We sell bench automation from a catalogue to laboratories and small assembly shops. They keep asking for a four-axis SCARA arm for a table, to load trays and assemble small products.

1. 600 arms a year. This is a premium product: accuracy and uptime come before cost, but cost will be compared.
2. Reach 800 mm. Cover the half circle in front of the arm from 200 to 800 mm.
3. Carry up to 5.5 kg. Most jobs use 2 kg; with that, the tool must be able to pass full reach at 9 m/s.
4. Vertical travel at least 180 mm, at 0.9 m/s or more. The tool's mounting face stays at least 150 mm above the table. The tool turns through at least one full turn.
5. Return to a position within ±0.02 mm.
6. Press parts together with up to 300 N for a moment, also at full reach. The load must not fall if power fails.
7. Four M12 bolts on a 160 mm square hold it to the table. The pedestal fits on 250 by 400 mm, and nothing rises above 1,000 mm. Tools fit ISO 9409-1-50-4-M6.
8. At most 50 kg, with a point for a hoist's hook.
9. Single-phase 230 V, 1450 W, indoors, IP20. There is no room for a drive cabinet. Our separate controller gives 24 V, commands over IEEE 1394 and a two-channel stop; either channel must remove motor torque without software.
10. Bring 20 user signals, a DeviceNet line, two 6 mm and three 4 mm air lines from the rear to the moving outer arm.
11. The shoulder and elbow motors must come off without parting those joints. An amplifier change must not lose the calibrated positions.
12. We are a machine builder with small machining centres. Heat treatment of large parts is bought in, and two fitters assemble each arm with hand tools.

---

**What full reach asks of the joints**

An error of 0.02 mm at 800 mm is 25 microradians at the shoulder, so the two large joints need drives with almost no backlash. Pressing with 300 N at full reach tilts the shoulder with 300 × 0.8 = 240 N m. With the arm pointing over one corner of the 160 mm bolt square, that bolt takes 240 / 0.226 + 300 / 4 = 1,140 N, which is little for an M12 of class 8.8, with its proof load of about 49 kN.

I divide the reach into 425 and 375 mm. With the elbow folding 157.5° to either side, the tool comes within 164 mm of the shoulder axis. The shoulder turns 105° each way.

For sizing I estimate 6 kg for the inner link, 11 kg for the outer link with its drives, and 1.5 kg for the vertical shaft and its carriage. With 2 kg at the tool the stretched arm has about 6 × 0.2² + 11 × 0.6² + 3.5 × 0.8² = 6.4 kg m².

**Shoulder and elbow: strain wave units**

Two belt stages of 15:1 would be cheaper. But the shoulder's 280 N m peak would then ask 19 N m of its motor, where a 750 W motor peaks at 7.2 N m. Strain wave units of 50:1, used with the flexible spline fixed, give 51:1 in one flat stage and bring their own crossed roller bearing.

- Shoulder: size 32 and 750 W, rated 95 N m, peak 280 N m. That gives 280 / 6.4 = 44 rad/s², so 386°/s is reached in about 0.15 s if the elbow can hold the outer arm. The motor then runs at 3,280 rpm.
- Elbow: size 20 and 400 W, rated 44 N m, peak 73 N m. At 720°/s the motor runs at 6,120 rpm of its 6,500.

At speed, the elbow's worst load comes from the turning shoulder. With 2 kg it is about (11 × 0.17 + 3.5 × 0.375) × 0.425 × 6.74² = 61 N m, and with 5.5 kg about 87 N m. The controller must therefore slow the arm for heavy loads. Starting the stretched arm at 44 rad/s² would ask more, (11 × 0.17 × 0.6 + 3.5 × 0.375 × 0.8) × 44 = 96 N m with 2 kg, so the controller must keep the shoulder to at most 44 × 73 / 96 = 33 rad/s² there and take at least 0.2 s to full speed. With the elbow bent both loads add up, so it must keep the elbow's whole torque under 73 N m in every pose.

The elbow motor could sit in the base and drive through a long belt. It weighs only 1.2 kg, and at 425 mm adds 0.22 kg m², about 3%. It stays at the elbow.

Both motors drive through a keyed steel sleeve drawn up by a centre screw. A plugged M12 hole in the inner link faces each centre screw, so the motor comes off while the joint stays together.

**Lifting and turning one shaft**

One shaft with both screw and spline tracks would be compact. However, 7 kg on a 20 mm lead turns such a shaft with 7 × 9.81 × 0.02 / 2π = 0.22 N m. With only the screw nut braked, the load could wind itself down, so the roll would need a brake too.

I put a 15 mm ball screw 50 mm beside a 20 mm hollow ball spline, joined at the top by a milled plate. The price is an offset: 300 N × 0.05 m = 15 N m on plate and guides.

A 200 W motor with a spring-applied brake turns the screw through a 1:1 belt. It gives 2π × 0.64 / 0.02 = 201 N before losses, rated at 170 N, with a 300 N peak. At 1,100 mm/s it runs at 3,300 rpm.

The roll has a 100 W motor and two belt stages, 20 to 100 and 16 to 48 teeth, 15:1 in all. Its peak of 12 N m puts 12 / 0.0382 = 314 N on the second belt, which is therefore 15 mm wide. Slotted plates and a slotted idler foot tension the belts.

Rubber cushions end the stroke 2 mm beyond each end. Four are stacked below, because a loaded shaft released by hand can fall the whole stroke. That fall could crush a hand under the tool, so a relay must short the stroke motor's windings whenever its inverter is off. Still to be worked out are contacts that bear the shorted current from 3,300 rpm, a circuit that opens them before the inverter switches on again, and their place on the power board. How slowly the load then sinks is to be tested.

**Castings that carry the joints**

Base, links and amplifier chassis are aluminium A356. The base is sand cast round one core, as its hollow column and tower are closed shapes; welding would leave many seams to distort before machining. The column's walls are 7 mm. The links have no closed hollows, so permanent dies suit them at 600 a year. Base and both links arrive heat treated, and we mill their seats, mating faces and threads.

The inner link is an 88 mm deep box, open below, tapering from 156 to 110 mm in width. The outer link is a tray, so its motors, ball screw and belts go in from above. The shoulder's drive seat and the bearing housings are turned or milled from 6061-T6, and shafts and sleeves from C45. Motor plates and panels are laser-cut. The outer arm's covers and the cable housing are moulded in PC-ABS with 3 mm walls and at least 1° of draft; their curved shape and the volume carry the tools.

**Amplifiers as the rear wall**

On the outer arm the amplifiers would add mass where it costs most. They go into the base, on a finned chassis that closes the rear hatch and cools the inverter modules. It hooks on the sill and is held by one screw at the top.

Either stop channel cuts off the inverter gates, opens a mains pole and applies the brake. A battery on the base's floor feeds the encoders through its own small board, so they keep their count while the chassis is out.

**Cables over the elbow**

The bundle is clamped in a 22.8 mm insert; the elbow's drive sleeve has a 14 mm bore. It cannot go through the joint without a hollow motor and reducer. It arches from base to outer arm in a 40 mm conduit instead.

With shoulder and elbow at opposite ends of their travel, it twists about 240° over 0.86 m, or 280° a metre. The fitters tighten its clamps with the arm straight, so that the twist is shared between both directions. Twenty-four user lines, the fieldbus and five air tubes end on a deck above the elbow.

**Stops and lifting**

Urethane buffers meet the inner link one degree past the shoulder's range. One more on the inner link stops the elbow from either side. An M6 socket screw holds its post down. The lifting point is an M6 eyebolt, rated 75 kg, in a thread of its own 57 mm nearer the shoulder. If it held the post too, a crash could strain it, and the arm would later hang from it.

**Order of assembly**

The shoulder motor, seat and reducer are joined on the bench and lowered into the base. The inner link follows. The outer arm is built complete with drives and belts, then joined at the elbow. The harness comes next, then the amplifier and the covers.

**Check against the brief**

1. Volume: the processes suit 600 a year. Cost: not costed; parts, tools and fitters' hours are to be priced before release. Uptime: not shown; the lives of reducers, ball screw, bearings and belts are to be worked out.
2. Reach: met, 800 mm, and 200 mm is reached across the front. Fully folded, the controller must limit the shoulder to keep the tool off the base.
3. Payload: 5.5 kg at reduced speed. The joint speeds give 0.425 × 6.74 + 0.375 × 19.3 = 10.1 m/s; the run with 2 kg is to be tested.
4. Vertical: met, 210 mm at 1,100 mm/s, with the face 177 mm above the table at the bottom of the working stroke. Roll: met, 360° each way.
5. Repeatability: to be tested.
6. Pressing: the drive peaks at 300 N, with no margin, so the stroke amplifier's current limit must be raised (the motor's own peak gives 3 × 201 = 603 N before losses); deflection at full reach, and the bearings of shoulder and elbow under 240 and 300 × 0.375 = 113 N m of tilt, are to be tested. Brake hold and the catch of a falling load: to be tested. A slow fall after a release by hand: missed, until the relay across the stroke motor is worked out.
7. Table bolts: met, with four 14 mm holes on the 160 mm square. Tool flange: met; screws and dowel fit, and the recess, turned to 31.5 mm H7 and 6 mm deep, centres the standard's spigot. A recess of 41.15 mm would leave that spigot 9.65 mm of play. Pedestal: met, 200 by 337 mm. Height: 866 mm over the cover; the conduit may rise to about 910 mm as the shoulder turns, to be tested.
8. Mass: met, 43 kg. The eye opens only 16 mm, so a larger hook needs a shackle; the buyer must be asked for the hook's size. How level the arm hangs is to be tested.
9. Supply: designed for 230 V and 1450 W; current, cooling, IP20, both stop channels and the IEEE 1394 link, whose firmware is still to be written, are to be tested. Shoulder and elbow have no brakes, so how far they coast after a stop must be worked out and, if too far, braking added.
10. User lines: met in number, with 24 signals. Air lines: met, two of 6 mm and three of 4 mm. DeviceNet's signal through the thin robot cable and the conduit's life are to be tested.
11. Service: met for both motors, which come off with their joints closed. The encoders keep their count through an amplifier change, but the firmware must store the zeros' offsets outside the amplifier. The price is at the shoulder: the cable housing and its floor lie 6 mm above the link and must be moved aside before a key reaches the centre screw.
12. Workshop: met for heat treatment, which is bought in with the base and links, and for assembly with hand tools. The longest casting to machine is the inner link, 558 mm; its fit on the machining centres is to be checked, as is that of the base, which is 436 mm tall.

The weakest spots are the elbow reducer, which limits speed with heavy loads and the shoulder's acceleration with any, and the elbow buffer's post, whose M6 screw takes part of the tipping load in a crash and must be changed after one. That load on post, screw and link is to be worked out before release. The model that follows lacks the relay across the stroke motor, which holds up its release.

design.py (build123d, millimetres) builds the pieces and their assembly, and ends with product, the parts list, where each made piece names the folder of its shop programs. Its other words: bodies: what moves as one, the first standing still; joins: how the copies of a body hold; joints: a tree, each at 0 in the pose drawn; stops: copies that meet at the end of a range; couples: gears, screws, belts and cables; order: each copy with the way it comes from, and how far; show: about six seconds of the product at work; stands: false if it is held, hung or bolted down; mounted: what a wall, door or bench holds; yearly: how many are made in a year; spec: the ratings, loads, sizes and flows of such a product; drives: what moves each axis; tools: tool points with their payload; unit: two parts of one bought reducer or screw; harnesses: wires and cables with their ends, holds and runs, cut to length. Part 1 of 4:

FILE: design.py
"""Four-axis SCARA robot with 800 mm reach and its amplifiers in the base."""
import functools
import math
from typing import NamedTuple

from build123d import *


class Holes(NamedTuple):
    """Like holes: their mouths, the way in, and the diameter and depth of bore or thread."""
    at: list
    way: tuple
    d: float
    depth: float
    kind: str = "drill"  # drill, ream or tap
    through: bool = True


class Motor(NamedTuple):
    """AC servo motor with a square flange; its shaft has a key and a tapped end."""
    side: float
    length: float
    pilot: float
    circle: float
    screw: int
    shaft: float
    reach: float
    key: float
    end_screw: int
    sockets: int
    socket_at: tuple
    socket_out: tuple
    socket_row: tuple


class Reducer(NamedTuple):
    """Hat-type strain wave unit with crossed roller bearing, and the adapter that drives it."""
    d: float
    ring_h: float
    ring_circle: float
    race_d: float
    out_d: float
    h: float
    out_circle: float
    screw: int
    flex_d: float
    wave_z: float
    sleeve_d: float
    seal_d: float
    wave_circle: float
    wave_screw: int
    dowel: int


class Belt(NamedTuple):
    """Profile of a timing belt and of its pulleys' grooves."""
    pitch: float
    line: float
    back: float
    groove_w: float
    groove_depth: float


class Pulley(NamedTuple):
    teeth: int
    belt: Belt


def polar(r, angle, *z):
    return (r * math.cos(math.radians(angle)), r * math.sin(math.radians(angle)), *z)


def circle_of(d, count, z, x=0, start=0):
    return [(x + p[0], p[1], z) for p in (polar(d / 2, start + 360 * k / count) for k in range(count))]


def pairs(xs, y, z):
    return [(x, side * y, z) for x in xs for side in (-1, 1)]


def slope(angle):
    return math.tan(math.radians(angle))


def pulley_d(pulley):
    return round(pulley.teeth * pulley.belt.pitch / math.pi - 2 * pulley.belt.line, 1)


def belt_span(length, small, large):
    pitch = small.belt.pitch
    free = length - pitch * (small.teeth + large.teeth) / 2
    return round((free + math.sqrt(free ** 2 - 2 * ((large.teeth - small.teeth) * pitch / math.pi) ** 2)) / 4, 1)


UP, DOWN, FORE, AFT = (0, 0, 1), (0, 0, -1), (-1, 0, 0), (1, 0, 0)
ON = (Align.CENTER, Align.CENTER, Align.MIN)
UNDER = (Align.CENTER, Align.CENTER, Align.MAX)
PITCH = {3: 0.5, 4: 0.7, 5: 0.8, 6: 1, 8: 1.25, 12: 1.75}  # ISO 261 coarse
CLEAR = {3: 3.4, 4: 4.5, 5: 5.5, 6: 6.6, 8: 9}  # ISO 273 medium
DRAFT, LEAD_IN, SLIP = 1.5, 0.5, 0.03

# Axes
INNER, OUTER, STROKE, OVERRUN = 425, 375, 210, 2
SHOULDER_RANGE, ELBOW_RANGE, ROLL_RANGE = 105, 157.5, 360
INNER_Z, OUTER_Z, FLANGE_Z = 342, 436, 387  # undersides of the links and of the raised tool flange

# Motors and reducers
J1_MOTOR = Motor(80, 112, 70, 90, 5, 19, 35, 6, 5, 2, (52, 0, -80), (1, 0, 0), (0, 1, 0))
J2_MOTOR = Motor(60, 99, 50, 70, 4, 14, 30, 5, 5, 2, (36, 0, -50), (0, 0, -1), (0, 1, 0))
J3_MOTOR = Motor(60, 116, 50, 70, 4, 14, 30, 5, 5, 3, (36, 6, -50), (0, 1, 0), (0, 0, 1))
J4_MOTOR = Motor(40, 82, 30, 46, 4, 8, 25, 3, 3, 2, (26, -2, -44), (0, -1, 0), (0, 0, 1))
MOTOR_FLANGE, MOTOR_PILOT_H, MOTOR_SEAT_H, MOTOR_BACK, FLAT = 8, 3, 4, 18, 0.5
J1_GEAR = Reducer(142, 22, 132, 120, 110, 44, 100, 5, 81, 24, 30, 42, 38, 4, 4)
J2_GEAR = Reducer(90, 17, 84, 76, 70, 34, 62, 3, 50, 19, 22, 32, 28, 3, 3)
RING_SCREWS, OUTPUT_SCREWS, SEAL_H, CORD, FLEX_WALL, SLEEVE_ROOM = 12, 16, 7, 1.5, 0.8, 4
GEAR_RIM_H, RELIEF = 3, 1.5  # a rim centres each reducer on its rigid outer ring, and a recess leaves its diaphragm free
ADAPTER_TAIL, ADAPTER_FLANGE, ADAPTER_SPIGOT, WAVE_WEB, SPACER_D, PLUG_L = 13, 6, 3, 2.5, 13.5, 10
RING_DOWEL, OUTPUT_DOWEL = -180 / RING_SCREWS, 180 / OUTPUT_SCREWS  # each lies between two screws
DOWEL_IN, DOWEL_HOLE = 7, 7.5  # how far a dowel stands in each of two parts, and the depth of its holes
DIAMOND = (0.4, 0.7)  # half diagonals of the rhombus that relieves a diamond pin, in diameters

# Base
FOOT_FRONT, FOOT_HALF, FOOT_H, FOOT_R, BASE_REAR = -101, 100, 24.5, 24, 183
BOLT_SQUARE, BOLT_D, SPOT_D, SPOT_Z = 160, 14, 24.8, 23  # spot faces for ISO 7089 M12 washers, cut from below through the holes
COLUMN_R, FLANK_X, COVE_R, BLEND_R, EDGE_R = 61, 83, 30, 5, 3
HEAD_X, CONE_Z, HEAD_Z, HEAD_TOP = 7, 233, 280, 338.5
TOWER_FRONT, TOWER_NOSE, TOWER_CHEEK, TOWER_HALF, TOWER_R, TOWER_TOP = 93, 30, 129, 82, 14, 436
TOWER_KNEE, TOWER_BEVEL = 405, 19  # above the knee the flanks lean inward
BASE_WALL, BASE_FLOOR, BASE_ROOF, BASE_FRAME = 7, 12, 14, 10
HATCH_HALF, HATCH_Z, HATCH_TOP, HATCH_R = 64, 24, 398, 8
SEAT_Z, SEAT_H, SEAT_D, SEAT_SPIGOT, SEAT_PLAY, WELL_D, LEDGE_H, WELL_WALL, GALLERY_X = 297, 14, 147, 112, 0.16, 148, 20, 6, 48
CABLE_WAY_X, CABLE_WAY = 125, (42, 60, 12)
BUFFER_Z, BUFFER_H, BUFFER_W, BUFFER_T, BUFFER_SUNK, BUFFER_SEAT, BUFFER_SCREW_X, BUFFER_PLAY = 379, 42, 28, 21, 2, 3, -3, 0.3
BUFFER_FORWARD, BUFFER_FACET, BUFFER_FACET_ANGLE = 2, 12, 21
BRACKET_Z, BRACKET_H, BRACKET_W, BRACKET_OUT, BRACKET_T, BRACKET_HOLES = 268, 40, 16, 18, 3, (14, 25)
BATTERY_X, BATTERY = 125, (18, 56, 18)
BACKUP_AT, BACKUP, BACKUP_HOLE_X = (130, -70), (46, 28), 19  # middle of the backup board's outer edge, and its size
RESISTOR_X, RESISTOR, RESISTOR_HOLES, RESISTOR_FOOT = 6, (100, 48, 26), 87, 3
J1_GEAR_Z = SEAT_Z + SEAT_H
FLARE = FOOT_HALF - HEAD_Z * slope(DRAFT) - COLUMN_R


def wall_plane(at, heading):
    """On a drafted wall that faces along the heading: x level, y up the wall, z outward."""
    return Plane(at, x_dir=polar(1, heading + 90, 0), z_dir=polar(1, heading, slope(DRAFT)))


def cheek_plane(side):
    """On the tower's slanted cheek at the buffer, x toward the robot's rear."""
    heading = side * (90 + math.degrees(math.atan2(TOWER_HALF - TOWER_NOSE, TOWER_CHEEK - TOWER_FRONT - 1)))
    foot = Vector(TOWER_FRONT + 1, side * TOWER_NOSE, BUFFER_Z) / 2 + Vector(TOWER_CHEEK, side * TOWER_HALF, BUFFER_Z) / 2
    face = wall_plane(foot - Vector(polar((BUFFER_Z - HEAD_TOP + 10) * slope(DRAFT), heading)), heading)
    return Plane(face.origin + face.x_dir * side * BUFFER_FORWARD, x_dir=face.x_dir * -side, z_dir=face.z_dir)


BRACKET_PLANE = wall_plane((HEAD_X - FOOT_HALF + BRACKET_Z * slope(DRAFT), 0, BRACKET_Z), 180)
FOOT_BOLTS = Holes(pairs((-BOLT_SQUARE / 2, BOLT_SQUARE / 2), BOLT_SQUARE / 2, 0), UP, BOLT_D, FOOT_H + 1)
FOOT_DOWELS = Holes([(-80, 0, 0), (10, 82, 0)], UP, 8, 8, "ream", False)
FOOT_EARTH = Holes([(50, -82, 0)], UP, 8, FOOT_H + 1, "tap")  # its seat is masked from the paint, as no cutter reaches it
FLOOR_TAPS = Holes(pairs([BATTERY_X], 16, 0), UP, 4, BASE_FLOOR, "tap")
BACKUP_TAPS = Holes([(BACKUP_AT[0] + side * BACKUP_HOLE_X, BACKUP_AT[1] + BACKUP[1] / 2, 0) for side in (-1, 1)], UP, 3, BASE_FLOOR, "tap")
RESISTOR_TAPS = Holes([(RESISTOR_X + side * RESISTOR_HOLES / 2, 0, 0) for side in (-1, 1)], UP, 4, BASE_FLOOR, "tap")
BASE_EARTH = Holes([(142, 0, 0)], UP, 4, BASE_FLOOR, "tap")
LEDGE_TAPS = Holes(circle_of(J1_GEAR.ring_circle, RING_SCREWS, SEAT_Z), DOWN, 5, 10, "tap", False)
LEDGE_DOWEL = Holes([polar(J1_GEAR.ring_circle / 2, RING_DOWEL, SEAT_Z)], DOWN, J1_GEAR.dowel, DOWEL_HOLE, "ream", False)
STOP_TAPS = Holes(pairs((59, 93), 74, HEAD_TOP - 1), DOWN, 8, BASE_ROOF, "tap")  # for optional adjustable stops
TOWER_TAPS = Holes(pairs((131, 153), 44, TOWER_TOP), DOWN, 6, BASE_ROOF, "tap")
CHASSIS_TAP = Holes([(BASE_REAR, 0, 412)], FORE, 6, BASE_FRAME, "tap")
BUFFER_TAPS = [Holes([tuple(p.from_local_coords((BUFFER_SCREW_X, 0, -BUFFER_SUNK)))], tuple(-p.z_dir), 5, 10, "tap") for p in map(cheek_plane, (-1, 1))]
BRACKET_TAPS = Holes([tuple(BRACKET_PLANE.from_local_coords((0, y, 0))) for y in BRACKET_HOLES], tuple(-BRACKET_PLANE.z_dir), 4, 8.5, "tap", False)

# Amplifier chassis: x across, y up, z outward from the base's rear face
CHASSIS_HALF, CHASSIS_BOTTOM, CHASSIS_SHOULDER, CHASSIS_TOP, CHASSIS_NECK, CHASSIS_T = 74, 5, 402, 431, 50, 8
FIN_TIP, FIN_PITCH, FIN_T, FIN_LAND, FIN_DROP, FIN_START = 51, 28, 6.5, 22, 32, 165
WINDOW, WINDOW_Y, PANEL, PANEL_T = (100, 56, 6), 103, (106, 72, 3), 1.5
HOOK_W, HOOK_H, HOOK_T, HOOK_LAP, HOOK_PLAY, HOOK_FLARE, HOOK_LIP = 70, 14, 2, 1, 1, 40, 7
LIFT, LIFT_PIN = 10, 6  # lifted this far off its hook, the chassis stops on two pins under the lintel, with its boards clear
BOARD_W, BOARD_T, BOARD_GAP, TIER_GAP, BOARD_HOLE_X, ACCESS_D = 122, 1.6, 8, 30, 57, 6
BOARDS = {"interface": (72, 68), "servo": (144, 80), "power": (228, 156), "supply": (72, 122)}  # lower edge and height; the last stands over the first two
MODULES = {axis: (-3, 265 + 33 * row) for axis, row in ((1, 1), (2, 2), (3, 3), (4, 0))}  # inverter modules by axis
MODULE, MODULE_SCREWS, MODULE_ROWS = (44.4, 22, 5.4), 39.5, 25.2  # SDIP-25L
POWER_LEGS, LEG_HOLE = (-20.5, -15.8, -11.1, -6.4, 0.1, 6.6, 11.3, 16, 20.7), 1.4  # SDIP-25L
MEGA_FITS = {"Mains": (8, 13, 3), "Bus out": (6, 113, 2), "Resistor": (29, 113, 1), "Bus in": (-47, 43, 2)}  # on their boards, and ways in a row
PEG_D, PEG_DROP, PEG_SPANS = 3, 3.2, {1: 12.3, 2: 16, 3: 21.7}  # Molex 76829
FUSE_AT, FUSE_PEG = (26.25, 25.5), 2.7
PORTS = {"interlock": (-32, 121), "serial": (32, 121), "io": (-26, 103), "link 1": (12, 103), "link 2": (34, 103), "dc": (-34, 85), "display": (0, 121)}
PORT_SIZES = {"interlock": (17.8, 9.2, 12.5), "serial": (17.8, 9.2, 12.5), "io": (26.1, 9.2, 12.5), "link 1": (13, 7, 14), "link 2": (13, 7, 14), "dc": (12, 8.6, 12), "display": (20, 9, 8)}
JACK_SPANS = {"interlock": 25, "serial": 25, "io": 33.3}  # IEC 60807-3 shells E and A
JACK_D, JACK_PITCH, JACK_AF, JACK_H, JACK_HOLE = 2.85, 0.635, 4.75, 4.8, 3.2  # 4-40 UNC jack posts
INLET_AT, INLET, INLET_CUT, INLET_DEPTH, INLET_FLANGE, INLET_SCREWS = (38, 54), (33, 25, 4), (33.5, 25.5, 4), 56, 3, 42  # IEC 60320 C20
RECTIFIER_AT, RECTIFIER, TAB_PITCH, TAB_H = (-46, 52.5), (28.6, 28.6, 8), 16.6, 10  # GBPC
RING_T, LOCK_T = 0.8, 0.5  # a lead's ring terminal lies under each earth screw's washer


def board_size(name):
    return BACKUP if name == "backup" else (BOARD_W, BOARDS[name][1])


def board_holes(name):
    """From the middle of the board's lower edge."""
    if name == "backup":
        return [(side * BACKUP_HOLE_X, BACKUP[1] / 2) for side in (-1, 1)]
    low, high = BOARDS[name]
    return [(side * BOARD_HOLE_X, y) for y in [5, high - 5] + [sum(BOARDS["supply"]) - 5 - low] * (name == "servo") for side in (-1, 1)]


def board_taps(*names):
    return Holes([(x, BOARDS[name][0] + y, 0) for name in names for x, y in board_holes(name)], UP, 3, CHASSIS_T, "tap")


BOARD_TAPS, TIER_TAPS = board_taps("interface", "servo", "power"), board_taps("supply")
MODULE_TAPS = Holes([(x + side * MODULE_SCREWS / 2, y, 0) for x, y in MODULES.values() for side in (-1, 1)], UP, 3, 5.5, "tap", False)
PANEL_TAPS = Holes([(x, WINDOW_Y + side * 32, 0) for x in (-22, 22) for side in (-1, 1)], UP, 3, CHASSIS_T, "tap")
INLET_TAPS = Holes([(INLET_AT[0] + side * INLET_SCREWS / 2, INLET_AT[1], 0) for side in (-1, 1)], UP, 3, CHASSIS_T, "tap")
RECTIFIER_TAP = Holes([(*RECTIFIER_AT, 0)], UP, 5, CHASSIS_T, "tap")
CHASSIS_EARTH = Holes([(x, 44, 0) for x in (-21, -11, 9, -1)], UP, 4, CHASSIS_T, "tap")
STUD_TAP = Holes([(-55, 30, 0)], UP, 4, CHASSIS_T, "tap")
LIFT_PINS = Holes([(x, HATCH_TOP - LIFT - LIFT_PIN / 2, 0) for x in (-49, 49)], UP, LIFT_PIN, CHASSIS_T, "ream")
CHASSIS_HOLE = Holes([(0, CHASSIS_TAP.at[0][2], 0)], UP, CLEAR[6], CHASSIS_T)
HOOK_TAPS = Holes([(x, HATCH_Z + HOOK_H / 2, -BASE_FRAME - HOOK_PLAY) for x in (-24, 24)], UP, 4, 9, "tap", False)

# Cable housing, from the tower's top
HOUSING_R, HOUSING_REAR, HOUSING_CORNER, BAND_H, HOUSING_H, HOUSING_EDGE = 63, 169, 12, 15, 56, 7
SHELL, FLOOR_T, FLOOR_RIM, FLOOR_LIP = 3, 8, 6, 3
CONDUIT_X, CONDUIT_BORE, CONDUIT_D, GLAND_D, GLAND_THREAD, GLAND_H, SWIVEL_AF, SWIVEL_H = 88, 30, 41, 49, 40, 45, 73, 9
CLAMP_D, CLAMP_H = 22.8, 6  # the insert in each conduit fitting that grips the bundle
TOP_PLATE, TOP_PLATE_X, TOP_PLATE_T, LAMP_X, LAMP_HOLE = (102, 104, 6), 83, 1.5, -36, 8.2
POST_TAPS = Holes(pairs((42, 116), 45, FLOOR_T), DOWN, 4, FLOOR_T, "tap")
FLOOR_HOLES = Holes([(x, y, FLOOR_T) for x, y, _ in TOWER_TAPS.at], DOWN, CLEAR[6], FLOOR_T)
REAR_WALL = wall_plane((HOUSING_REAR, 0, 0), 0)
REAR_AIR_4, REAR_AIR_6 = [(-19, 14), (28, 14), (43, 14)], [(-3, 14), (13, 14)]
REAR_BUS, REAR_USER, REAR_BUTTON = (24, 35), (-12, 34), (41, 35)
AIR_THREAD, BUS_THREAD, BUTTON_THREAD, USER_CUT, USER_SCREWS = {4: 8, 6: 10}, 12, 12, (40, 11, 2), 47  # IEC 60807-3 shell B

# Inner link: origin on the shoulder axis at its underside
SHOULDER_R, ELBOW_R, INNER_H, INNER_EDGE = 78, 55, 88, 4
INNER_WALL, INNER_ROOF, RIB_T, RIBS = 6, 8, 9, (-159, -265, -374)
SHOULDER_WEB, SHOULDER_POCKET, SHOULDER_RING, ELBOW_WEB, ELBOW_WELL, ELBOW_POCKET, PILOT_H = 12, 114, 76, 10, 96, 88, 3
CAP_D, CAP_SEAT, SHEET_T, SHOULDER_SPOT, ELBOW_SPOT = 136, 136.6, 1.5, 111, 76
PAD_X, PAD_D, PAD_TOP_D, PAD_H, PAD_LAND, PAD_BOSS_H, PAD_POST_D = -159, 57, 50, 12, 2.5, 4, 20
PAD_SPIGOT_H, PAD_ROOT_D = 10, 30
EYE_X, EYE_BOSS_D, EYE_BOSS_H = -102, 24, 24  # the eye has its own thread, which no crash on the elbow's buffer loads
EYE_D, EYE_WIRE, EYE_Z, EYE_COLLAR, EYE_SHANK = 28, 6, 20, 17, 13  # eye and collar of DIN 580 M6
BADGE_X, BADGE_Z, BADGE, BADGE_T = -192, 36, (106, 42), 0.8
STUB_AT, STUB_LEAN = (-389, 0), 19
SHOULDER_FACE = J1_GEAR_Z + J1_GEAR.h - INNER_Z
NECK_D, NECK_H = 94, 8
ELBOW_FACE = OUTER_Z - NECK_H - J2_GEAR.h - INNER_Z
SHOULDER_HOLES = Holes(circle_of(J1_GEAR.out_circle, OUTPUT_SCREWS, SHOULDER_FACE), UP, CLEAR[5], SHOULDER_WEB)
ELBOW_HOLES = Holes(circle_of(J2_GEAR.out_circle, OUTPUT_SCREWS, ELBOW_FACE, -INNER), DOWN, CLEAR[3], ELBOW_WEB)
CAP_TAPS = Holes(circle_of(CAP_D - 9, 3, INNER_H - SHEET_T), DOWN, 3, 8, "tap", False)
BELLY_TAPS = Holes(pairs(RIBS, 34, 0), UP, 4, 10, "tap", False)
PAD_TAP = Holes([(PAD_X, 0, INNER_H - PAD_SPIGOT_H)], DOWN, 6, 16, "tap", False)
EYE_TAP = Holes([(EYE_X, 0, INNER_H)], DOWN, 6, 16, "tap", False)
SHOULDER_DOWEL = Holes([polar(J1_GEAR.out_circle / 2, OUTPUT_DOWEL, SHOULDER_FACE)], UP, J1_GEAR.dowel, DOWEL_HOLE, "ream", False)
ELBOW_DOWEL = Holes(circle_of(J2_GEAR.out_circle, 1, ELBOW_FACE, -INNER, OUTPUT_DOWEL), DOWN, J2_GEAR.dowel, DOWEL_HOLE, "ream", False)
# Through these plugged holes each motor's centre screw comes out, so that the motor is changed without parting the joint
SHOULDER_PLUG, ELBOW_PLUG = Holes([(0, 0, SHOULDER_FACE)], UP, 12, SHOULDER_WEB, "tap"), Holes([(-INNER, 0, ELBOW_FACE)], DOWN, 12, ELBOW_WEB, "tap")

# Outer link: origin on the elbow axis at its underside, x toward the quill
HEEL_R, NOSE_R, SIDE_R, TRAY_H, TRAY_FLARE, TRAY_EDGE, STRIP_H = 61, 54, 1600, 71, 8, 4, 6
TRAY_FLOOR, BED_Z, LIP_TOP, LIP_INSET, ROOM_INSETS = 11.5, 10, 92, 3.1, (15, 9.5)
PLATE_Z, PLATE_T, PLATE_HALF, LUG_Y, LUG_W, LUG_SPAN, TENSION = 76, 4, 48, 43, 12, 36, 4
COVER_Z = TRAY_H + STRIP_H
SEAM_X, SEAM_GAP, STEP_X, DECK_Z, BEVEL_H, BEVEL_W, BEVEL_BACK, BROW = 29, 1, 47, 163, 24, 10, 17, 11
CREST_X, CREST_Z, ROOF_R = 20, 230, 1500
MAST_X, MAST_R, MAST_Z, MAST_DRAFT = (325, 376), 36.5, 170, 1
MAST_TOP, MAST_EDGE = 430, 14
COVER_SCREW_Z, MAIN_SCREW_X, HEEL_SCREW_X = 86, (38, 230, 377), (15, -42)
GREY_X, GREY, GREY_T, GREY_LIFT = 132, (118, 70, 3), 8, 3
MAIN_CLIP, HEEL_CLIP_ANGLE, HEEL_CLIP_Z = (205, 0, 210), 215, 154
DECK_INSET, DECK_FRONT, DECK_T, DECK_PLAY, DECK_CONDUIT_X, DECK_USER_X = 16, 44, 3, 1, 15, -21
DECK_AIR_4 = [(-15, -34), (1, -37), (20, -39)]
DECK_AIR_6, DECK_BUS = [(-14, 35), (21, 39)], (3, 36)
DECK_NOTCH, DECK_NOTCH_Y = (12, 14, 3), -24
DECK_POSTS = [(-38, 0), (37, -39), (37, 39)]
GREY_TAPS = Holes(pairs([0], 20, 0), UP, 4, GREY_T, "tap")

# Stroke and roll drives
HTD_3M, HTD_5M = Belt(3, 0.38, 1.2, 2, 1.25), Belt(5, 0.57, 1.6, 3.2, 2.2)  # ISO 13050
STROKE_TEETH, ROLL_TEETH, WHEEL_TEETH, PINION_TEETH, QUILL_TEETH = Pulley(20, HTD_5M), Pulley(20, HTD_3M), Pulley(100, HTD_3M), Pulley(16, HTD_5M), Pulley(48, HTD_5M)
STROKE_BELT, FIRST_BELT, SECOND_BELT = 280, 345, 600  # at the roll's peak the last two pull 84 and 314 N, with 6.5 and 7.4 teeth in mesh
LOWER_Z, LOWER_FACE, UPPER_Z, UPPER_FACE, PULLEY_FLANGE, HUB_D, HUB_H, MOTOR_HUB_H, MOTOR_HUB_WALL = 38, 17, 56, 11, 1, 22, 10, 7, 7
SCREW_X, SCREW_D, LEAD, JOURNAL, ABUT_D = 325, 15, 20, 10, 15
NUT_D, NUT_H, NUT_FLANGE, NUT_CIRCLE = 32, 45, 10, 42
QUILL_D, QUILL_BORE, QUILL_JOURNAL = 20, 14, 17
SPLINE_D, SPLINE_H, SPLINE_CIRCLE, SPLINE_RING, SPLINE_RING_H, SPLINE_FLANGE, SPLINE_FLANGE_H, SPLINE_BOLTS = 44, 63, 34, 56, 21, 72, 6, 64
BEARING_D, BEARING_H, TOP_BEARING_H, LAND_D, LAND_H, BOSS_D, RETAINER_T, RETAINER_CIRCLE = 30, 9, 7, 25, 3, 46, 3, 38
NIP = 0.3  # each pair of bearings stands proud of its seat, so that the retainer clamps the outer rings
CARRIAGE_Z, CARRIAGE_W, COLLAR_D, COLLAR_H, COLLAR_SUNK, CUSHION_H, STOP_BORE = 362, 52, 28, 10, 3, 4, 17
LOW_CUSHIONS = 4  # stacked on the lower stop, they catch the loaded quill when its brake is released
KEY_Z, KEY_L, KEY_W, KEY_SUNK, KEYWAY_DEPTH = 42, 28, 3, 1.8, 1.4  # DIN 6885 A
IDLER_FOOT, IDLER_FOOT_H, IDLER_CIRCLE, WHEEL_HOLE, QUILL_PULLEY_SUNK = (62, 58, 6), 6, 64, 18, 2
MOTOR_BED, SPLINE_BED, IDLER_BED, POST_SEAT = 88, 73, (70, 62, 11), 18
BRIDGE_LUGS, BRIDGE_T = (298, 322), 8
FLANGE_D, FLANGE_T, FLANGE_HUB, FLANGE_H, FLANGE_CIRCLE, FLANGE_PILOT, FLANGE_PILOT_H, FLANGE_STOP = 63, 10, 40, 22, 50, 31.5, 6, 8  # holes and H7 recess to ISO 9409-1-50-4-M6
SPLIT, CLAMP_LIFT, CLAMP_SCREW_Y, CLAMP_SEAT, CLAMP_SPOT, DOG_D, DIMPLE = 1, 0.5, 14.5, 7, 8, 4, 1.5  # the half of the flange's hub that clamps the quill
CLAMP_Z = (FLANGE_T + CLAMP_LIFT + FLANGE_H) / 2
PAIR_TOP, QUILL_PAIR_TOP = LAND_H + 2 * BEARING_H, LAND_H + 2 * TOP_BEARING_H
HOUSING_BORE_H, CARRIAGE_H = PAIR_TOP - NIP, QUILL_PAIR_TOP - NIP
SCREW_SHOULDER = PLATE_Z + PAIR_TOP
J3_X = SCREW_X - belt_span(STROKE_BELT, STROKE_TEETH, STROKE_TEETH)
IDLER_X = OUTER - belt_span(SECOND_BELT, PINION_TEETH, QUILL_TEETH)
J4_X = IDLER_X - belt_span(FIRST_BELT, ROLL_TEETH, WHEEL_TEETH)
NUT_TOP = CARRIAGE_Z + CARRIAGE_H + NUT_FLANGE
LOW_STOP, HIGH_STOP = NUT_TOP - NUT_H - STROKE - OVERRUN, NUT_TOP + OVERRUN
QUILL_Z = FLANGE_Z - OUTER_Z + FLANGE_STOP
IDLER_SHAFT_L = UPPER_Z + UPPER_FACE + HUB_H - 0.5 - BED_Z - LAND_H
LUG_X = [x + side * LUG_SPAN / 2 for x in (J4_X, J3_X) for side in (-1, 1)] + list(BRIDGE_LUGS)
LUG_TAPS = Holes(pairs(LUG_X, LUG_Y, PLATE_Z), DOWN, 4, 10, "tap", False)
LUG_DOWELS = Holes(pairs([sum(BRIDGE_LUGS) / 2], LUG_Y, PLATE_Z), DOWN, 4, DOWEL_HOLE, "ream", False)
NECK_TAPS = Holes(circle_of(J2_GEAR.ring_circle, RING_SCREWS, -NECK_H, start=-RING_DOWEL), UP, 3, 9, "tap", False)
NECK_DOWEL = Holes([(J2_GEAR.ring_circle / 2, 0, -NECK_H)], UP, J2_GEAR.dowel, DOWEL_HOLE, "ream", False)
J2_MOTOR_TAPS = Holes(circle_of(J2_MOTOR.circle, 4, BED_Z, start=45), DOWN, 4, 10, "tap", False)
DECK_TAPS = [Holes([(*DECK_POSTS[0], BED_Z)], DOWN, 4, 9, "tap", False), Holes([(*p, BED_Z) for p in DECK_POSTS[1:]], DOWN, 4, BED_Z, "tap")]
BED_TAPS = Holes(circle_of(IDLER_CIRCLE, 4, 0, IDLER_X, 45) + circle_of(SPLINE_BOLTS, 6, 0, OUTER), UP, 4, TRAY_FLOOR, "tap")
SEAT_HOLES = [Holes(circle_of(J1_GEAR.ring_circle, RING_SCREWS, MOTOR_BACK - SEAT_H), UP, CLEAR[5], SEAT_H), Holes(circle_of(J1_MOTOR.circle, 4, 0, start=45), UP, 5, 10, "tap", False)]
SEAT_DOWEL = Holes([polar(J1_GEAR.ring_circle / 2, RING_DOWEL, MOTOR_BACK - SEAT_H)], UP, J1_GEAR.dowel, SEAT_H, "ream")
SEAT_TAPS = Holes(circle_of(J1_GEAR.ring_circle, 2, MOTOR_BACK - SEAT_H, start=RING_DOWEL + 90), UP, 4, SEAT_H, "tap")  # join seat and reducer on the bench
BRIDGE_HOLES = Holes(pairs([x - SCREW_X for x in BRIDGE_LUGS], LUG_Y, BRIDGE_T), DOWN, CLEAR[4], BRIDGE_T)
BRIDGE_DOWELS = Holes([(x - SCREW_X, y, BRIDGE_T) for x, y, _ in LUG_DOWELS.at], DOWN, LUG_DOWELS.d, BRIDGE_T, "ream")
NUT_TAPS = Holes([(SCREW_X - OUTER + x, y, CARRIAGE_H) for x, y in (polar(NUT_CIRCLE / 2, a) for a in (60, 120, 240, 300))], DOWN, 4, CARRIAGE_H, "tap")
WHEEL_HOLES = Holes(circle_of(IDLER_CIRCLE, 4, 0, start=45), UP, WHEEL_HOLE, UPPER_FACE)
HUB_TAP = Holes([(HUB_D / 2, 0, UPPER_FACE + HUB_H / 2)], FORE, 4, HUB_D / 2 - 3, "tap")
FLANGE_HOLES = [Holes(circle_of(FLANGE_CIRCLE, 4, 0, start=45), UP, 6, FLANGE_T, "tap"), Holes([(-FLANGE_CIRCLE / 2, 0, 0)], UP, 6, FLANGE_T, "ream")]
FLANGE_TAP = Holes([(FLANGE_HUB / 2, 0, CLAMP_Z)], FORE, 6, FLANGE_HUB / 2 - 8, "tap")
CLAMP_TAPS = Holes(pairs([0], CLAMP_SCREW_Y, CLAMP_Z), AFT, 4, 16, "tap")
CLAMP_HOLES = Holes(pairs([-CLAMP_SEAT], CLAMP_SCREW_Y, FLANGE_H - CLAMP_Z), AFT, CLEAR[4], CLAMP_SEAT)
PLATE_EARTH = Holes(pairs([0], 40, PLATE_T), DOWN, 4, PLATE_T, "tap")

# Holds of the wiring
BASE_TIES = [((130, -14, 365), FORE), ((66, 0, 110), (0, -1, 0)), ((66, 0, 110), (0, 1, 0)), ((100, 0, 85), (0, -1, 0))]
ARM_TIE_Z, TERMINAL_PLACE = 118, (4, 70)

# The ribbons and plugs of the boards, from pin 1 on
INTERFACE_BUS = ["+24V", "+24V", "+24V", "GND", "GND", "GND", "STOP1", "STOP2", "GND", "TXD", "RXD", "GND", "SCK", "MOSI", "MISO", "CS_IN", "CS_OUT", "CS_DISPLAY", "CS_LINK", "IRQ",
                 "GND", "RESET", "OUTPUTS_OFF", "CS_FLASH", "LINK_DONE", "GND"]
RELAY_LEAD, MAINS_PLUG, BUS_PLUG = ["POWER1", "POWER2", "+24V", "BYPASS", "GND"], ["AC1", "AC2", "L", "BUS_P", "BUS_N", "N"], {1: "BUS_P", 4: "BUS_N"}
MOTOR_WAYS = {1: 3, 2: 4, 3: 5, 4: 6}  # ways in a row of each motor's plug: no two of them are alike


def axis_signals(axis):
    return [f"A{axis}_{name}" for name in ("U", "V", "W", "READY", "IP", "IN")]


def encoder_nets(axis):
    """Supply, data pair and screen in the plug on the servo board."""
    return ["+5V", "GND", f"E{axis}_A", f"E{axis}_B", "GND"]


def motor_pins(axis):
    """U, V, W and the screen in the plug on the power board."""
    middle = (MOTOR_WAYS[axis] + 1) // 2
    return middle - 1, middle, middle + 1, MOTOR_WAYS[axis] + 1


POWER_BUS = ["GND", "POWER1", "POWER2", "+24V", "GATES_OFF", "GND", "GND", *[net for axis in (4, 1, 2, 3) for net in axis_signals(axis)], "BUS_VN", "BUS_VP", "GND"]


# ---------------------------------------------------------------- shared features
def drill(*sets):
    """Cuts holes into the part being built. A blind thread is drilled three pitches deeper, a blind reamed hole 1 mm."""
    for holes in sets:
        with Locations(*[Plane(p, z_dir=holes.way).offset(-1) for p in holes.at]):
            Cylinder(holes.d / 2, holes.depth + 1, align=ON, mode=Mode.SUBTRACT)
            if holes.kind == "tap" and not holes.through:
                Cylinder((holes.d - PITCH[holes.d]) / 2, holes.depth + 1 + 3 * PITCH[holes.d], align=ON, mode=Mode.SUBTRACT)
            elif holes.kind == "ream" and not holes.through:
                Cylinder(holes.d / 2 - 0.1, holes.depth + 2, align=ON, mode=Mode.SUBTRACT)


def bore(d, z0, z1, x=0, y=0):
    with Locations((x, y, z0)):
        Cylinder(d / 2, z1 - z0, align=ON, mode=Mode.SUBTRACT)


def disc(d, z0, z1, x=0, y=0):
    with Locations((x, y, z0)):
        Cylinder(d / 2, z1 - z0, align=ON)


def at_height(part, z):
    return part.edges().filter_by(lambda e: abs(e.bounding_box().min.Z - z) + abs(e.bounding_box().max.Z - z) < 0.01)


def stepped(steps, inside=False):
    """(radius, z) along steps of (diameter, length) from z = 0, every outward corner with a lead-in."""
    way, points, z = -1 if inside else 1, [], 0
    for k, (d, length) in enumerate(steps):
        r, proud = d / 2, [not 0 <= n < len(steps) or way * (d - steps[n][0]) > 2 * LEAD_IN for n in (k - 1, k + 1)]
        points += [(r - way * LEAD_IN, z), (r, z + LEAD_IN)] if proud[0] else [(r, z)]
        z += length
        points += [(r, z - LEAD_IN), (r - way * LEAD_IN, z)] if proud[1] else [(r, z)]
    return points


def half_section(points):
    with BuildSketch(Plane.XZ) as section:
        Polygon(*points, align=None)
    return section.sketch


def turned(outside, inside):
    core = stepped(inside, True) if inside else [(0, 0), (0, sum(length for _, length in outside))]
    return half_section(stepped(outside) + core[::-1])


def nosed(r, nose_x, rear, z, corner=0):
    """A plan that is round toward -x and square toward +x."""
    with BuildSketch(Plane.XY.offset(z)) as plan:
        with BuildLine():
            ThreePointArc((nose_x, r), (nose_x - r, 0), (nose_x, -r))
            Polyline((nose_x, -r), (rear, -r), (rear, r), (nose_x, r))
        make_face()
        if corner:
            fillet(plan.vertices().group_by(Axis.X)[-1], corner)
    return plan.sketch


def both_sides(points):
    return [(x, -y) for x, y in points] + [(x, y) for x, y in points[::-1] if y]


# ---------------------------------------------------------------- base
def falling(top, bottom):
    """Section across the base whose top falls by one degree from the parting toward -y."""
    with BuildSketch(Plane.YZ) as section:
        Polygon((-140, bottom), (140, bottom), (140, top + 140 * slope(1)), (-140, top - 140 * slope(1)), align=None)
    return section.sketch


def column_plan(inset, z):
    r, knee = COLUMN_R - inset, FLANK_X + inset * slope(22.5)
    with BuildSketch(Plane.XY.offset(z)) as plan:
        with BuildLine():
            ThreePointArc((0, r), (-r, 0), (0, -r))
            Polyline(*both_sides([(0, r), (knee, r), (knee + 65, r + 65), (BASE_REAR + 20, r + 65)]))
        make_face()
        fillet(plan.vertices().filter_by(lambda v: abs(v.X - knee) < 0.01), 2 * BLEND_R + inset)
    return plan.sketch


def tower_plan(inset, z):
    """The tower's half on the -y side of the parting, with a margin beyond it."""
    shift, rear = inset * slope(22.5), BASE_REAR + 30
    with BuildSketch(Plane.XY.offset(z)) as plan:
        Polygon((TOWER_FRONT - 1 + inset, TOWER_NOSE), (TOWER_FRONT + 1 + inset, shift - TOWER_NOSE), (TOWER_CHEEK + shift, inset - TOWER_HALF), (rear, inset - TOWER_HALF), (rear, TOWER_NOSE), align=None)
        fillet(plan.vertices(), TOWER_R)
    return plan.sketch


def tower_bevel(inset):
    """What the bevel takes off the tower's flank on the -y side."""
    y, z = inset - TOWER_HALF + (TOWER_KNEE - HEAD_TOP + 10) * slope(DRAFT), TOWER_KNEE - inset * slope(TOWER_BEVEL / 2)
    with BuildSketch(Plane.YZ) as section:
        Polygon((y - 20 * slope(TOWER_BEVEL), z - 20), (y + 40 * slope(TOWER_BEVEL), z + 40), (-FOOT_HALF, z + 40), align=None)
    return section.sketch


def cone_plans(inset):
    """Two plans of the blend from column to head; the upper lies beyond the head's skin."""
    return [nosed(COLUMN_R - inset + FLARE * k, HEAD_X * k, BASE_REAR + 10, CONE_Z + inset / 3 + (HEAD_Z - CONE_Z) * k) for k in (-0.2, 1.4)]


def edges_on(part, top):
    """The edges that lie in such a falling face."""
    return part.edges().filter_by(lambda e: all(abs((e @ t).Z - top - (e @ t).Y * slope(1)) < 0.01 for t in (0, 0.5, 1)))


@functools.cache
def base_skin():
    foot_top = FOOT_H + FOOT_HALF * slope(1)
    with BuildPart() as foot:
        with BuildSketch() as plan:
            Polygon((FOOT_FRONT + FOOT_HALF * slope(DRAFT), -FOOT_HALF), (BASE_REAR + 40, -FOOT_HALF), (BASE_REAR + 40, FOOT_HALF), (FOOT_FRONT - FOOT_HALF * slope(DRAFT), FOOT_HALF), align=None)
            fillet(plan.vertices(), FOOT_R)
        extrude(amount=2 * FOOT_H, taper=DRAFT)
    with BuildPart() as hull:
        extrude(nosed(FOOT_HALF, HEAD_X, BASE_REAR + 60, 0, FOOT_R), HEAD_TOP + 5, taper=DRAFT)
        extrude(falling(HEAD_TOP, -1), 300, both=True, mode=Mode.INTERSECT)
        fillet(edges_on(hull, HEAD_TOP), EDGE_R)
        extrude(tower_plan(0, HEAD_TOP - 10), TOWER_TOP - HEAD_TOP + 10, taper=DRAFT)
        fillet(edges_on(hull, HEAD_TOP).filter_by(lambda e: abs(e.center().Y) < TOWER_HALF and TOWER_FRONT - 1 < e.center().X < BASE_REAR + 31), EDGE_R)
        extrude(tower_bevel(0), 300, both=True, mode=Mode.SUBTRACT)
        add(foot.part)
    near, far, rise = FLARE - COLUMN_R, -COLUMN_R - 2 * FLARE, HEAD_Z - CONE_Z
    with BuildPart() as cove:
        with BuildSketch(Plane.XY.offset(CONE_Z - 2 * rise)):
            Polygon((FLANK_X - FLARE, near), (FLANK_X + 2 * FLARE, far), (BASE_REAR, far), (BASE_REAR, near), align=None)
        extrude(amount=5 * rise)
        with BuildSketch(Plane.YZ.offset(BASE_REAR)):
            Polygon((near, CONE_Z - rise), (near, HEAD_Z + 2 * rise), (far, HEAD_Z + 2 * rise), (far, HEAD_Z + rise), align=None)
        extrude(amount=20 - BASE_REAR)
        fillet(cove.edges().sort_by_distance((FLANK_X, -COLUMN_R, CONE_Z))[0], COVE_R)
    with BuildPart() as skin:
        extrude(column_plan(0, 0), TOWER_TOP)
        loft(cone_plans(0), ruled=True)
        add(cove.part)
        extrude(cone_plans(0)[1], TOWER_TOP - HEAD_Z)
        extrude(falling(foot_top, 0), 300, both=True)
        fillet(edges_on(skin, foot_top).filter_by(lambda e: abs(e.center().Y) < FOOT_HALF and -FOOT_HALF < e.center().X < BASE_REAR), BLEND_R)
        add(hull.part, mode=Mode.INTERSECT)
        split(bisect_by=Plane.YZ.offset(BASE_REAR), keep=Keep.BOTTOM)
        split(bisect_by=Plane.XZ)
        mirror(about=Plane.XZ)
    return skin.part


def hatch(x):
    with BuildSketch(Plane.YZ.offset(x)) as opening:
        with Locations((0, (HATCH_Z + HATCH_TOP) / 2)):
            RectangleRounded(2 * HATCH_HALF, HATCH_TOP - HATCH_Z, HATCH_R)
    return opening.sketch


@functools.cache
def base_room():
    """The cored inside: column, rear box, the galleries beside the shoulder's well, and the tower."""
    ledge, rear = SEAT_Z - LEDGE_H, BASE_REAR - BASE_FRAME
    with BuildPart() as room:
        extrude(column_plan(BASE_WALL, 0), HEAD_TOP)
        loft(cone_plans(BASE_WALL), ruled=True)
        extrude(cone_plans(BASE_WALL)[1], HEAD_TOP - HEAD_Z)
        extrude(nosed(FOOT_HALF - BASE_WALL - 2, HEAD_X, BASE_REAR + 40, BASE_FLOOR), HEAD_TOP - BASE_ROOF - BASE_FLOOR, taper=DRAFT, mode=Mode.INTERSECT)
        bore(WELL_D + 2 * WELL_WALL, ledge, HEAD_TOP)
        with Locations((GALLERY_X, 0, ledge)):
            Box(200, 2 * FOOT_HALF, 100, align=(Align.MAX, Align.CENTER, Align.MIN), mode=Mode.SUBTRACT)
        extrude(tower_plan(BASE_WALL + 2, HEAD_TOP - 20), TOWER_TOP - BASE_ROOF - HEAD_TOP + 20, taper=DRAFT)
        extrude(tower_bevel(BASE_WALL + 3), 300, both=True, mode=Mode.SUBTRACT)
        split(bisect_by=Plane.YZ.offset(rear), keep=Keep.BOTTOM)
        split(bisect_by=Plane.XZ)
        mirror(about=Plane.XZ)
        extrude(hatch(rear - 1), BASE_FRAME + 10)
        for z in (BASE_FLOOR, TOWER_TOP - BASE_ROOF):
            fillet(at_height(room, z), EDGE_R)
    return room.part


def buffer_outline(grow=0):
    return nosed(BUFFER_H / 2 + grow, (BUFFER_H - BUFFER_W) / 2, BUFFER_W / 2 + grow, 0, EDGE_R + grow)


def cable_way(z):
    with BuildSketch(Plane.XY.offset(z)) as way:
        with Locations((CABLE_WAY_X, 0)):
            RectangleRounded(*CABLE_WAY)
    return way.sketch


def make_base():
    with BuildPart() as base:
        add(base_skin())
        add(base_room(), mode=Mode.SUBTRACT)
        bore(WELL_D, SEAT_Z, HEAD_TOP + 1)
        bore(SEAT_SPIGOT, SEAT_Z - LEDGE_H - 1, SEAT_Z)
        chamfer(at_height(base, SEAT_Z).sort_by(SortBy.LENGTH)[0], LEAD_IN)
        extrude(cable_way(TOWER_TOP), -BASE_ROOF - 1, mode=Mode.SUBTRACT)
        for x, y, _ in FOOT_BOLTS.at:
            bore(SPOT_D, SPOT_Z, FOOT_H + 2 * BLEND_R, x, y)
        for side in (-1, 1):
            extrude(cheek_plane(side).offset(-BUFFER_SUNK) * buffer_outline(BUFFER_PLAY), BUFFER_T, mode=Mode.SUBTRACT)
        drill(FOOT_BOLTS, FOOT_DOWELS, FOOT_EARTH, FLOOR_TAPS, BACKUP_TAPS, RESISTOR_TAPS, BASE_EARTH, LEDGE_TAPS, LEDGE_DOWEL, STOP_TAPS, TOWER_TAPS, CHASSIS_TAP, *BUFFER_TAPS, BRACKET_TAPS)
    return base.part


def buffer_holes():
    """The screw's seat, and two pockets behind that keep the walls even"""
    with BuildPart() as hole:
        revolve(half_section([(0, 0), (CLEAR[5] / 2, 0), (CLEAR[5] / 2 + 0.1, BUFFER_SEAT), (5.2, BUFFER_SEAT), (5.4, BUFFER_T), (0, BUFFER_T)]), Axis.Z)
        with GridLocations(0, 0.6 * BUFFER_H, 1, 2):
            Cone(3.5, 3, BUFFER_T / 2 - 1, align=ON)
    return Pos(BUFFER_SCREW_X, 0) * hole.part


def make_shoulder_buffer():
    """The inner link's flank lands flat on the facet at its nose, one degree past the shoulder's range and eight before it would meet the tower."""
    nose, tail = -BUFFER_W / 2 - 1, BUFFER_W / 2 + 1
    with BuildPart() as pad:
        extrude(buffer_outline(), BUFFER_T, taper=DRAFT)
        with BuildSketch(Plane.XZ) as side:
            Polygon((nose, 0), (tail, 0), (tail, BUFFER_SEAT), (nose + BUFFER_FACET, BUFFER_T), (nose, BUFFER_T - BUFFER_FACET * slope(BUFFER_FACET_ANGLE)), align=None)
            fillet(side.vertices().sort_by(Axis.Y)[-1], BLEND_R)
        extrude(amount=BUFFER_H, both=True, mode=Mode.INTERSECT)
        add(buffer_holes(), mode=Mode.SUBTRACT)
    return pad.part


def make_front_bracket():
    with BuildPart() as bracket:
        with BuildSketch(Plane.YZ) as section:
            Polygon((0, 0), (BRACKET_H, 0), (BRACKET_H, BRACKET_OUT), (BRACKET_H - BRACKET_T, BRACKET_OUT), (BRACKET_H - BRACKET_T, BRACKET_T), (0, BRACKET_T), align=None)
            fillet(section.vertices().sort_by_distance((BRACKET_H, 0))[0], 2 * BRACKET_T)
            fillet(section.vertices().sort_by_distance((BRACKET_H - BRACKET_T, BRACKET_T))[0], BRACKET_T)
        extrude(amount=BRACKET_W / 2, both=True)
        for y in BRACKET_HOLES:
            bore(CLEAR[4], 0, BRACKET_T, 0, y)
    return bracket.part


def gear_seals(gear):
    """Bores of the O-rings in the reducer's mounting and output faces."""
    return gear.ring_circle - 2 * gear.screw - 4, gear.flex_d + 3


def relief_d(gear):
    return gear_seals(gear)[0] - 3


def seat_steps():
    gear, motor = J1_GEAR, J1_MOTOR
    outside = [(SEAT_SPIGOT - SEAT_PLAY, MOTOR_BACK - SEAT_H), (SEAT_D, SEAT_H + GEAR_RIM_H)]
    return outside, [(motor.pilot, MOTOR_SEAT_H), (gear.sleeve_d + SLEEVE_ROOM, MOTOR_BACK - MOTOR_SEAT_H - SEAL_H - RELIEF), (gear.seal_d, SEAL_H), (relief_d(gear), RELIEF), (gear.d, GEAR_RIM_H)]


def make_drive_seat():
    with BuildPart() as seat:
        revolve(turned(*seat_steps()), Axis.Z)
        drill(*SEAT_HOLES, SEAT_DOWEL, SEAT_TAPS)
    return seat.part


def adapter_steps(gear, motor):
    sleeve = ADAPTER_TAIL + gear.wave_z - ADAPTER_FLANGE
    return [(gear.sleeve_d, sleeve), (gear.wave_circle + 2 * gear.wave_screw + 1, ADAPTER_FLANGE), (gear.sleeve_d - SLIP, ADAPTER_SPIGOT)], [(motor.shaft, sleeve + ADAPTER_FLANGE + ADAPTER_SPIGOT)]


def adapter_taps(gear):
    return Holes(circle_of(gear.wave_circle, 4, ADAPTER_TAIL + gear.wave_z, start=45), DOWN, gear.wave_screw, ADAPTER_FLANGE, "tap")


def keyway_depth(motor):
    return motor.shaft / 2 + motor.key / 2 - 0.2  # DIN 6885-1


def adapter(gear, motor):
    with BuildPart() as sleeve:
        revolve(turned(*adapter_steps(gear, motor)), Axis.Z)
        Box(keyway_depth(motor), motor.key, 100, align=(Align.MIN, Align.CENTER, Align.MIN), mode=Mode.SUBTRACT)
        drill(adapter_taps(gear))
    return sleeve.part


def make_shoulder_adapter():
    return adapter(J1_GEAR, J1_MOTOR)


def make_elbow_adapter():
    return adapter(J2_GEAR, J2_MOTOR)


SPACER_L = MOTOR_BACK + J1_GEAR.wave_z + ADAPTER_FLANGE - WAVE_WEB - J1_MOTOR.reach
SPACER_STEPS = [(SPACER_D, SPACER_L)], [(CLEAR[J1_MOTOR.end_screw], SPACER_L)]


def make_shaft_spacer():
    """Sets a wave generator's depth: the centre screw draws the generator's web onto it, and it onto the end of the motor's shaft."""
    with BuildPart() as sleeve:
        revolve(turned(*SPACER_STEPS), Axis.Z)
    return sleeve.part


# ---------------------------------------------------------------- amplifier
def fin(x, low, high):
    with BuildPart() as blade:
        with BuildSketch(Plane.XY.offset(CHASSIS_T - 1)):
            with Locations((x, (low + high) / 2)):
                SlotOverall(high - low, FIN_T, rotation=90)
        extrude(amount=FIN_TIP, taper=DRAFT)
        with BuildSketch(Plane.YZ) as side:
            Polygon((low - 1, 0), (high + 1, 0), (high + 1, FIN_LAND), (high - FIN_DROP, FIN_TIP), (low + FIN_DROP / 2, FIN_TIP), (low - 1, FIN_LAND), align=None)
            fillet(side.vertices().group_by(Axis.Y)[-1], 2 * BLEND_R)
        extrude(amount=CHASSIS_HALF + 5, both=True, mode=Mode.INTERSECT)
    return blade.part


def chassis_plan(z):
    with BuildSketch(Plane.XY.offset(z)) as plan:
        Polygon(*[(-x, y) for y, x in both_sides([(CHASSIS_BOTTOM, CHASSIS_HALF), (CHASSIS_SHOULDER, CHASSIS_HALF), (CHASSIS_SHOULDER, CHASSIS_NECK), (CHASSIS_TOP, CHASSIS_NECK)])], align=None)
        fillet(plan.vertices(), EDGE_R)
    return plan.sketch


def rounded(size, x, y, z):
    with BuildSketch(Plane.XY.offset(z)) as plan:
        with Locations((x, y)):
            RectangleRounded(*size)
    return plan.sketch


@functools.cache
def chassis_skin():
    with BuildPart() as skin:
        extrude(chassis_plan(0), CHASSIS_T, taper=DRAFT)
        for k in (-2.5, -1.5, -0.5, 0.5, 1.5, 2.5):
            add(fin(k * FIN_PITCH, *((CHASSIS_BOTTOM + 2, CHASSIS_SHOULDER - 2) if abs(k) > 2 else (FIN_START, CHASSIS_TOP - 1))))
    return skin.part


def hook_pad():
    """Stands on the sill, which brings the top screw in line with its thread."""
    return rounded((HOOK_W, HOOK_H, EDGE_R), 0, HATCH_Z + HOOK_H / 2, 0)


def make_amplifier_chassis():
    with BuildPart() as chassis:
        add(chassis_skin())
        extrude(hook_pad(), -BASE_FRAME - HOOK_PLAY)
        extrude(rounded(WINDOW, 0, WINDOW_Y, 0), CHASSIS_T, mode=Mode.SUBTRACT)
        extrude(rounded(INLET_CUT, *INLET_AT, 0), CHASSIS_T, mode=Mode.SUBTRACT)
        drill(BOARD_TAPS, MODULE_TAPS, PANEL_TAPS, INLET_TAPS, RECTIFIER_TAP, CHASSIS_EARTH, STUD_TAP, LIFT_PINS, CHASSIS_HOLE, HOOK_TAPS)
    return chassis.part

def make_hook_plate():
    """Forms the groove with which the chassis sits on the sill of the base's hatch; its flared lip finds the sill when the chassis is offered leaning."""
    knee = -HOOK_H / 2 - HOOK_LAP
    bend = Axis((0, knee, 2 * HOOK_T), FORE)
    with BuildSketch(Plane.XZ.offset(-knee)) as section:
        Rectangle(HOOK_W, HOOK_T, align=(Align.CENTER, Align.MIN))
    with BuildPart() as plate:
        extrude(section.sketch, -HOOK_H - HOOK_LAP)
        revolve(section.sketch, bend, HOOK_FLARE)
        extrude(section.sketch.rotate(bend, HOOK_FLARE), HOOK_LIP)
        for x, _, _ in HOOK_TAPS.at:
            bore(CLEAR[4], 0, HOOK_T, x)
    return plate.part


def jack_places(name):
    return [(side * JACK_SPANS[name] / 2, 0) for side in (-1, 1) if name in JACK_SPANS]


JACKS = [(x + dx, y) for name, (x, y) in PORTS.items() for dx, _ in jack_places(name)]


def make_interface_panel():
    with BuildPart() as panel:
        extrude(rounded(PANEL, 0, 0, 0), PANEL_T)
        for name, (x, y) in PORTS.items():
            extrude(rounded((PORT_SIZES[name][0] + 0.6, PORT_SIZES[name][1] + 0.6, 1), x, y - WINDOW_Y, 0), PANEL_T, mode=Mode.SUBTRACT)
        for x, y, _ in PANEL_TAPS.at:
            bore(CLEAR[3], 0, PANEL_T, x, y - WINDOW_Y)
        for x, y in JACKS:
            bore(JACK_HOLE, 0, PANEL_T, x, y - WINDOW_Y)
    return panel.part


def board(name, holes=()):
    """Bare board, parts on +z, origin at the middle of its lower edge. Further holes are (diameter, x, y)."""
    wide, high = board_size(name)
    with BuildPart() as card:
        extrude(rounded((wide, high, 2), 0, high / 2, 0), BOARD_T)
        for x, y in board_holes(name):
            bore(3.2, 0, BOARD_T, x, y)
        for d, x, y in holes:
            bore(d, 0, BOARD_T, x, y)
    return card.part


def peg_holes(*headers):
    return [(PEG_D, x + side * PEG_SPANS[ways] / 2, y - PEG_DROP) for x, y, ways in map(MEGA_FITS.get, headers) for side in (-1, 1)]


def make_supply_board():
    return board("supply", [*peg_holes("Mains", "Bus out", "Resistor"), (FUSE_PEG, *FUSE_AT)])


def make_backup_board():
    return board("backup")


def make_interface_board():
    return board("interface", [(JACK_HOLE, -x, y - BOARDS["interface"][0]) for x, y in JACKS])


def make_servo_board():
    return board("servo")


def access_holes():
    """Over the inverter modules' screws, so that the board comes off with its modules."""
    return [(-x, y - BOARDS["power"][0]) for x, y, _ in MODULE_TAPS.at]


def make_power_board():
    legs = [(LEG_HOLE, dx - x, y + MODULE_ROWS / 2 - BOARDS["power"][0]) for x, y in MODULES.values() for dx in POWER_LEGS]
    return board("power", [*legs, *peg_holes("Bus in"), *[(ACCESS_D, *p) for p in access_holes()]])


# ---------------------------------------------------------------- cable housing
def housing_plan(inset, z):
    return nosed(HOUSING_R - inset, 0, HOUSING_REAR - inset, z, HOUSING_CORNER - inset)


def make_housing_floor():
    with BuildPart() as floor:
        extrude(housing_plan(0, 0), BAND_H)
        extrude(housing_plan(SHELL + 0.4, BAND_H), FLOOR_LIP)
        extrude(housing_plan(FLOOR_RIM, FLOOR_T), BAND_H, mode=Mode.SUBTRACT)
        extrude(cable_way(0), FLOOR_T, mode=Mode.SUBTRACT)
        drill(POST_TAPS, FLOOR_HOLES)
    return floor.part


@functools.cache
def housing_body(inset):
    with BuildPart() as body:
        extrude(housing_plan(inset, 0), HOUSING_H - inset, taper=DRAFT)
        fillet(at_height(body, HOUSING_H - inset), HOUSING_EDGE - inset)
    return body.part


def user_cutouts(air_4, air_6, bus, user, turn):
    """Holes for five air bulkheads, the fieldbus socket and the 25-pole D-sub."""
    with BuildSketch() as holes:
        for places, d in ((air_4, AIR_THREAD[4]), (air_6, AIR_THREAD[6]), ([bus], BUS_THREAD)):
            with Locations(*places):
                Circle(d / 2 + 0.1)
        with Locations(Location(user, turn)):
            RectangleRounded(*USER_CUT)
            with GridLocations(USER_SCREWS, 0, 2, 1):
                Circle(1.6)
    return holes.sketch


def housing_ports():
    with BuildPart() as ports:
        with BuildSketch(REAR_WALL.offset(-SHELL - 0.5)):
            add(user_cutouts(REAR_AIR_4, REAR_AIR_6, REAR_BUS, REAR_USER, 0))
            with Locations(REAR_BUTTON):
                Circle(BUTTON_THREAD / 2 + 0.1)
        extrude(amount=SHELL + 4, taper=-2.5)
    return ports.part


def housing_openings():
    with BuildPart() as openings:
        with BuildSketch(Plane.XY.offset(HOUSING_H - SHELL)):
            for x, y, d in [(CONDUIT_X, 0, GLAND_THREAD + 20), (LAMP_X, 0, LAMP_HOLE), *((x, y, CLEAR[4]) for x, y, _ in POST_TAPS.at)]:
                with Locations((x, y)):
                    Circle(d / 2)
        extrude(amount=SHELL, taper=-DRAFT)
    return openings.part


def make_cable_housing():
    with BuildPart() as housing:
        add(housing_body(0))
        for cut in (housing_body(SHELL), housing_ports(), housing_openings()):
            add(cut, mode=Mode.SUBTRACT)
    return housing.part


def make_top_plate():
    with BuildPart() as plate:
        extrude(rounded(TOP_PLATE, 0, 0, 0), TOP_PLATE_T)
        bore(GLAND_THREAD + 0.4, 0, TOP_PLATE_T, CONDUIT_X - TOP_PLATE_X)
        for x, y, _ in POST_TAPS.at:
            bore(CLEAR[4], 0, TOP_PLATE_T, x - TOP_PLATE_X, y)
    return plate.part


# ---------------------------------------------------------------- inner link
def wrap(r0, r1, span):
    """Two circles, the second span toward -x, and their tangents."""
    angle = math.degrees(math.acos((r1 - r0) / span))
    (x0, y0), (x1, y1) = polar(r0, angle), polar(r1, angle)
    with BuildSketch() as plan:
        Polygon((x0, -y0), (x0, y0), (x1 - span, y1), (x1 - span, -y1), align=None)
        Circle(r0)
        with Locations(Location((-span, 0), 180)):
            Circle(r1)
    return plan.sketch


def inner_plan(inset):
    return wrap(SHOULDER_R - inset, ELBOW_R - inset, INNER)


def badge_plane(side):
    heading = side * math.degrees(math.acos((ELBOW_R - SHOULDER_R) / INNER))
    nx, ny = polar(1, heading)
    return wall_plane((BADGE_X, (SHOULDER_R - BADGE_Z * slope(DRAFT) - nx * BADGE_X) / ny, BADGE_Z), heading)


def cast_pocket(d, x, floor, mouth):
    """A round, drafted pocket with a blended floor."""
    with BuildPart() as pocket:
        revolve(half_section([(0, floor), (d / 2, floor), (d / 2 + abs(mouth - floor) * slope(DRAFT), mouth), (0, mouth)]), Axis.Z)
        fillet(at_height(pocket, floor).filter_by(GeomType.CIRCLE), EDGE_R)
    return Pos(x, 0) * pocket.part


def inner_bays():
    with BuildSketch() as bays:
        add(inner_plan(INNER_WALL))
        Circle(SHOULDER_RING, mode=Mode.SUBTRACT)
        with Locations(*[(x, 0) for x in RIBS]):
            Rectangle(RIB_T, 200, mode=Mode.SUBTRACT)
        with Locations((RIBS[-1], 0)):
            Rectangle(-RIBS[-1] - SHOULDER_RING + 16, 200, align=(Align.MIN, Align.CENTER), mode=Mode.INTERSECT)
        with Locations((PAD_X, 0)):
            Circle(PAD_ROOT_D / 2, mode=Mode.SUBTRACT)
        fillet(bays.vertices().filter_by(lambda v: abs(v.Y) > 1), 8)
    return bays.sketch
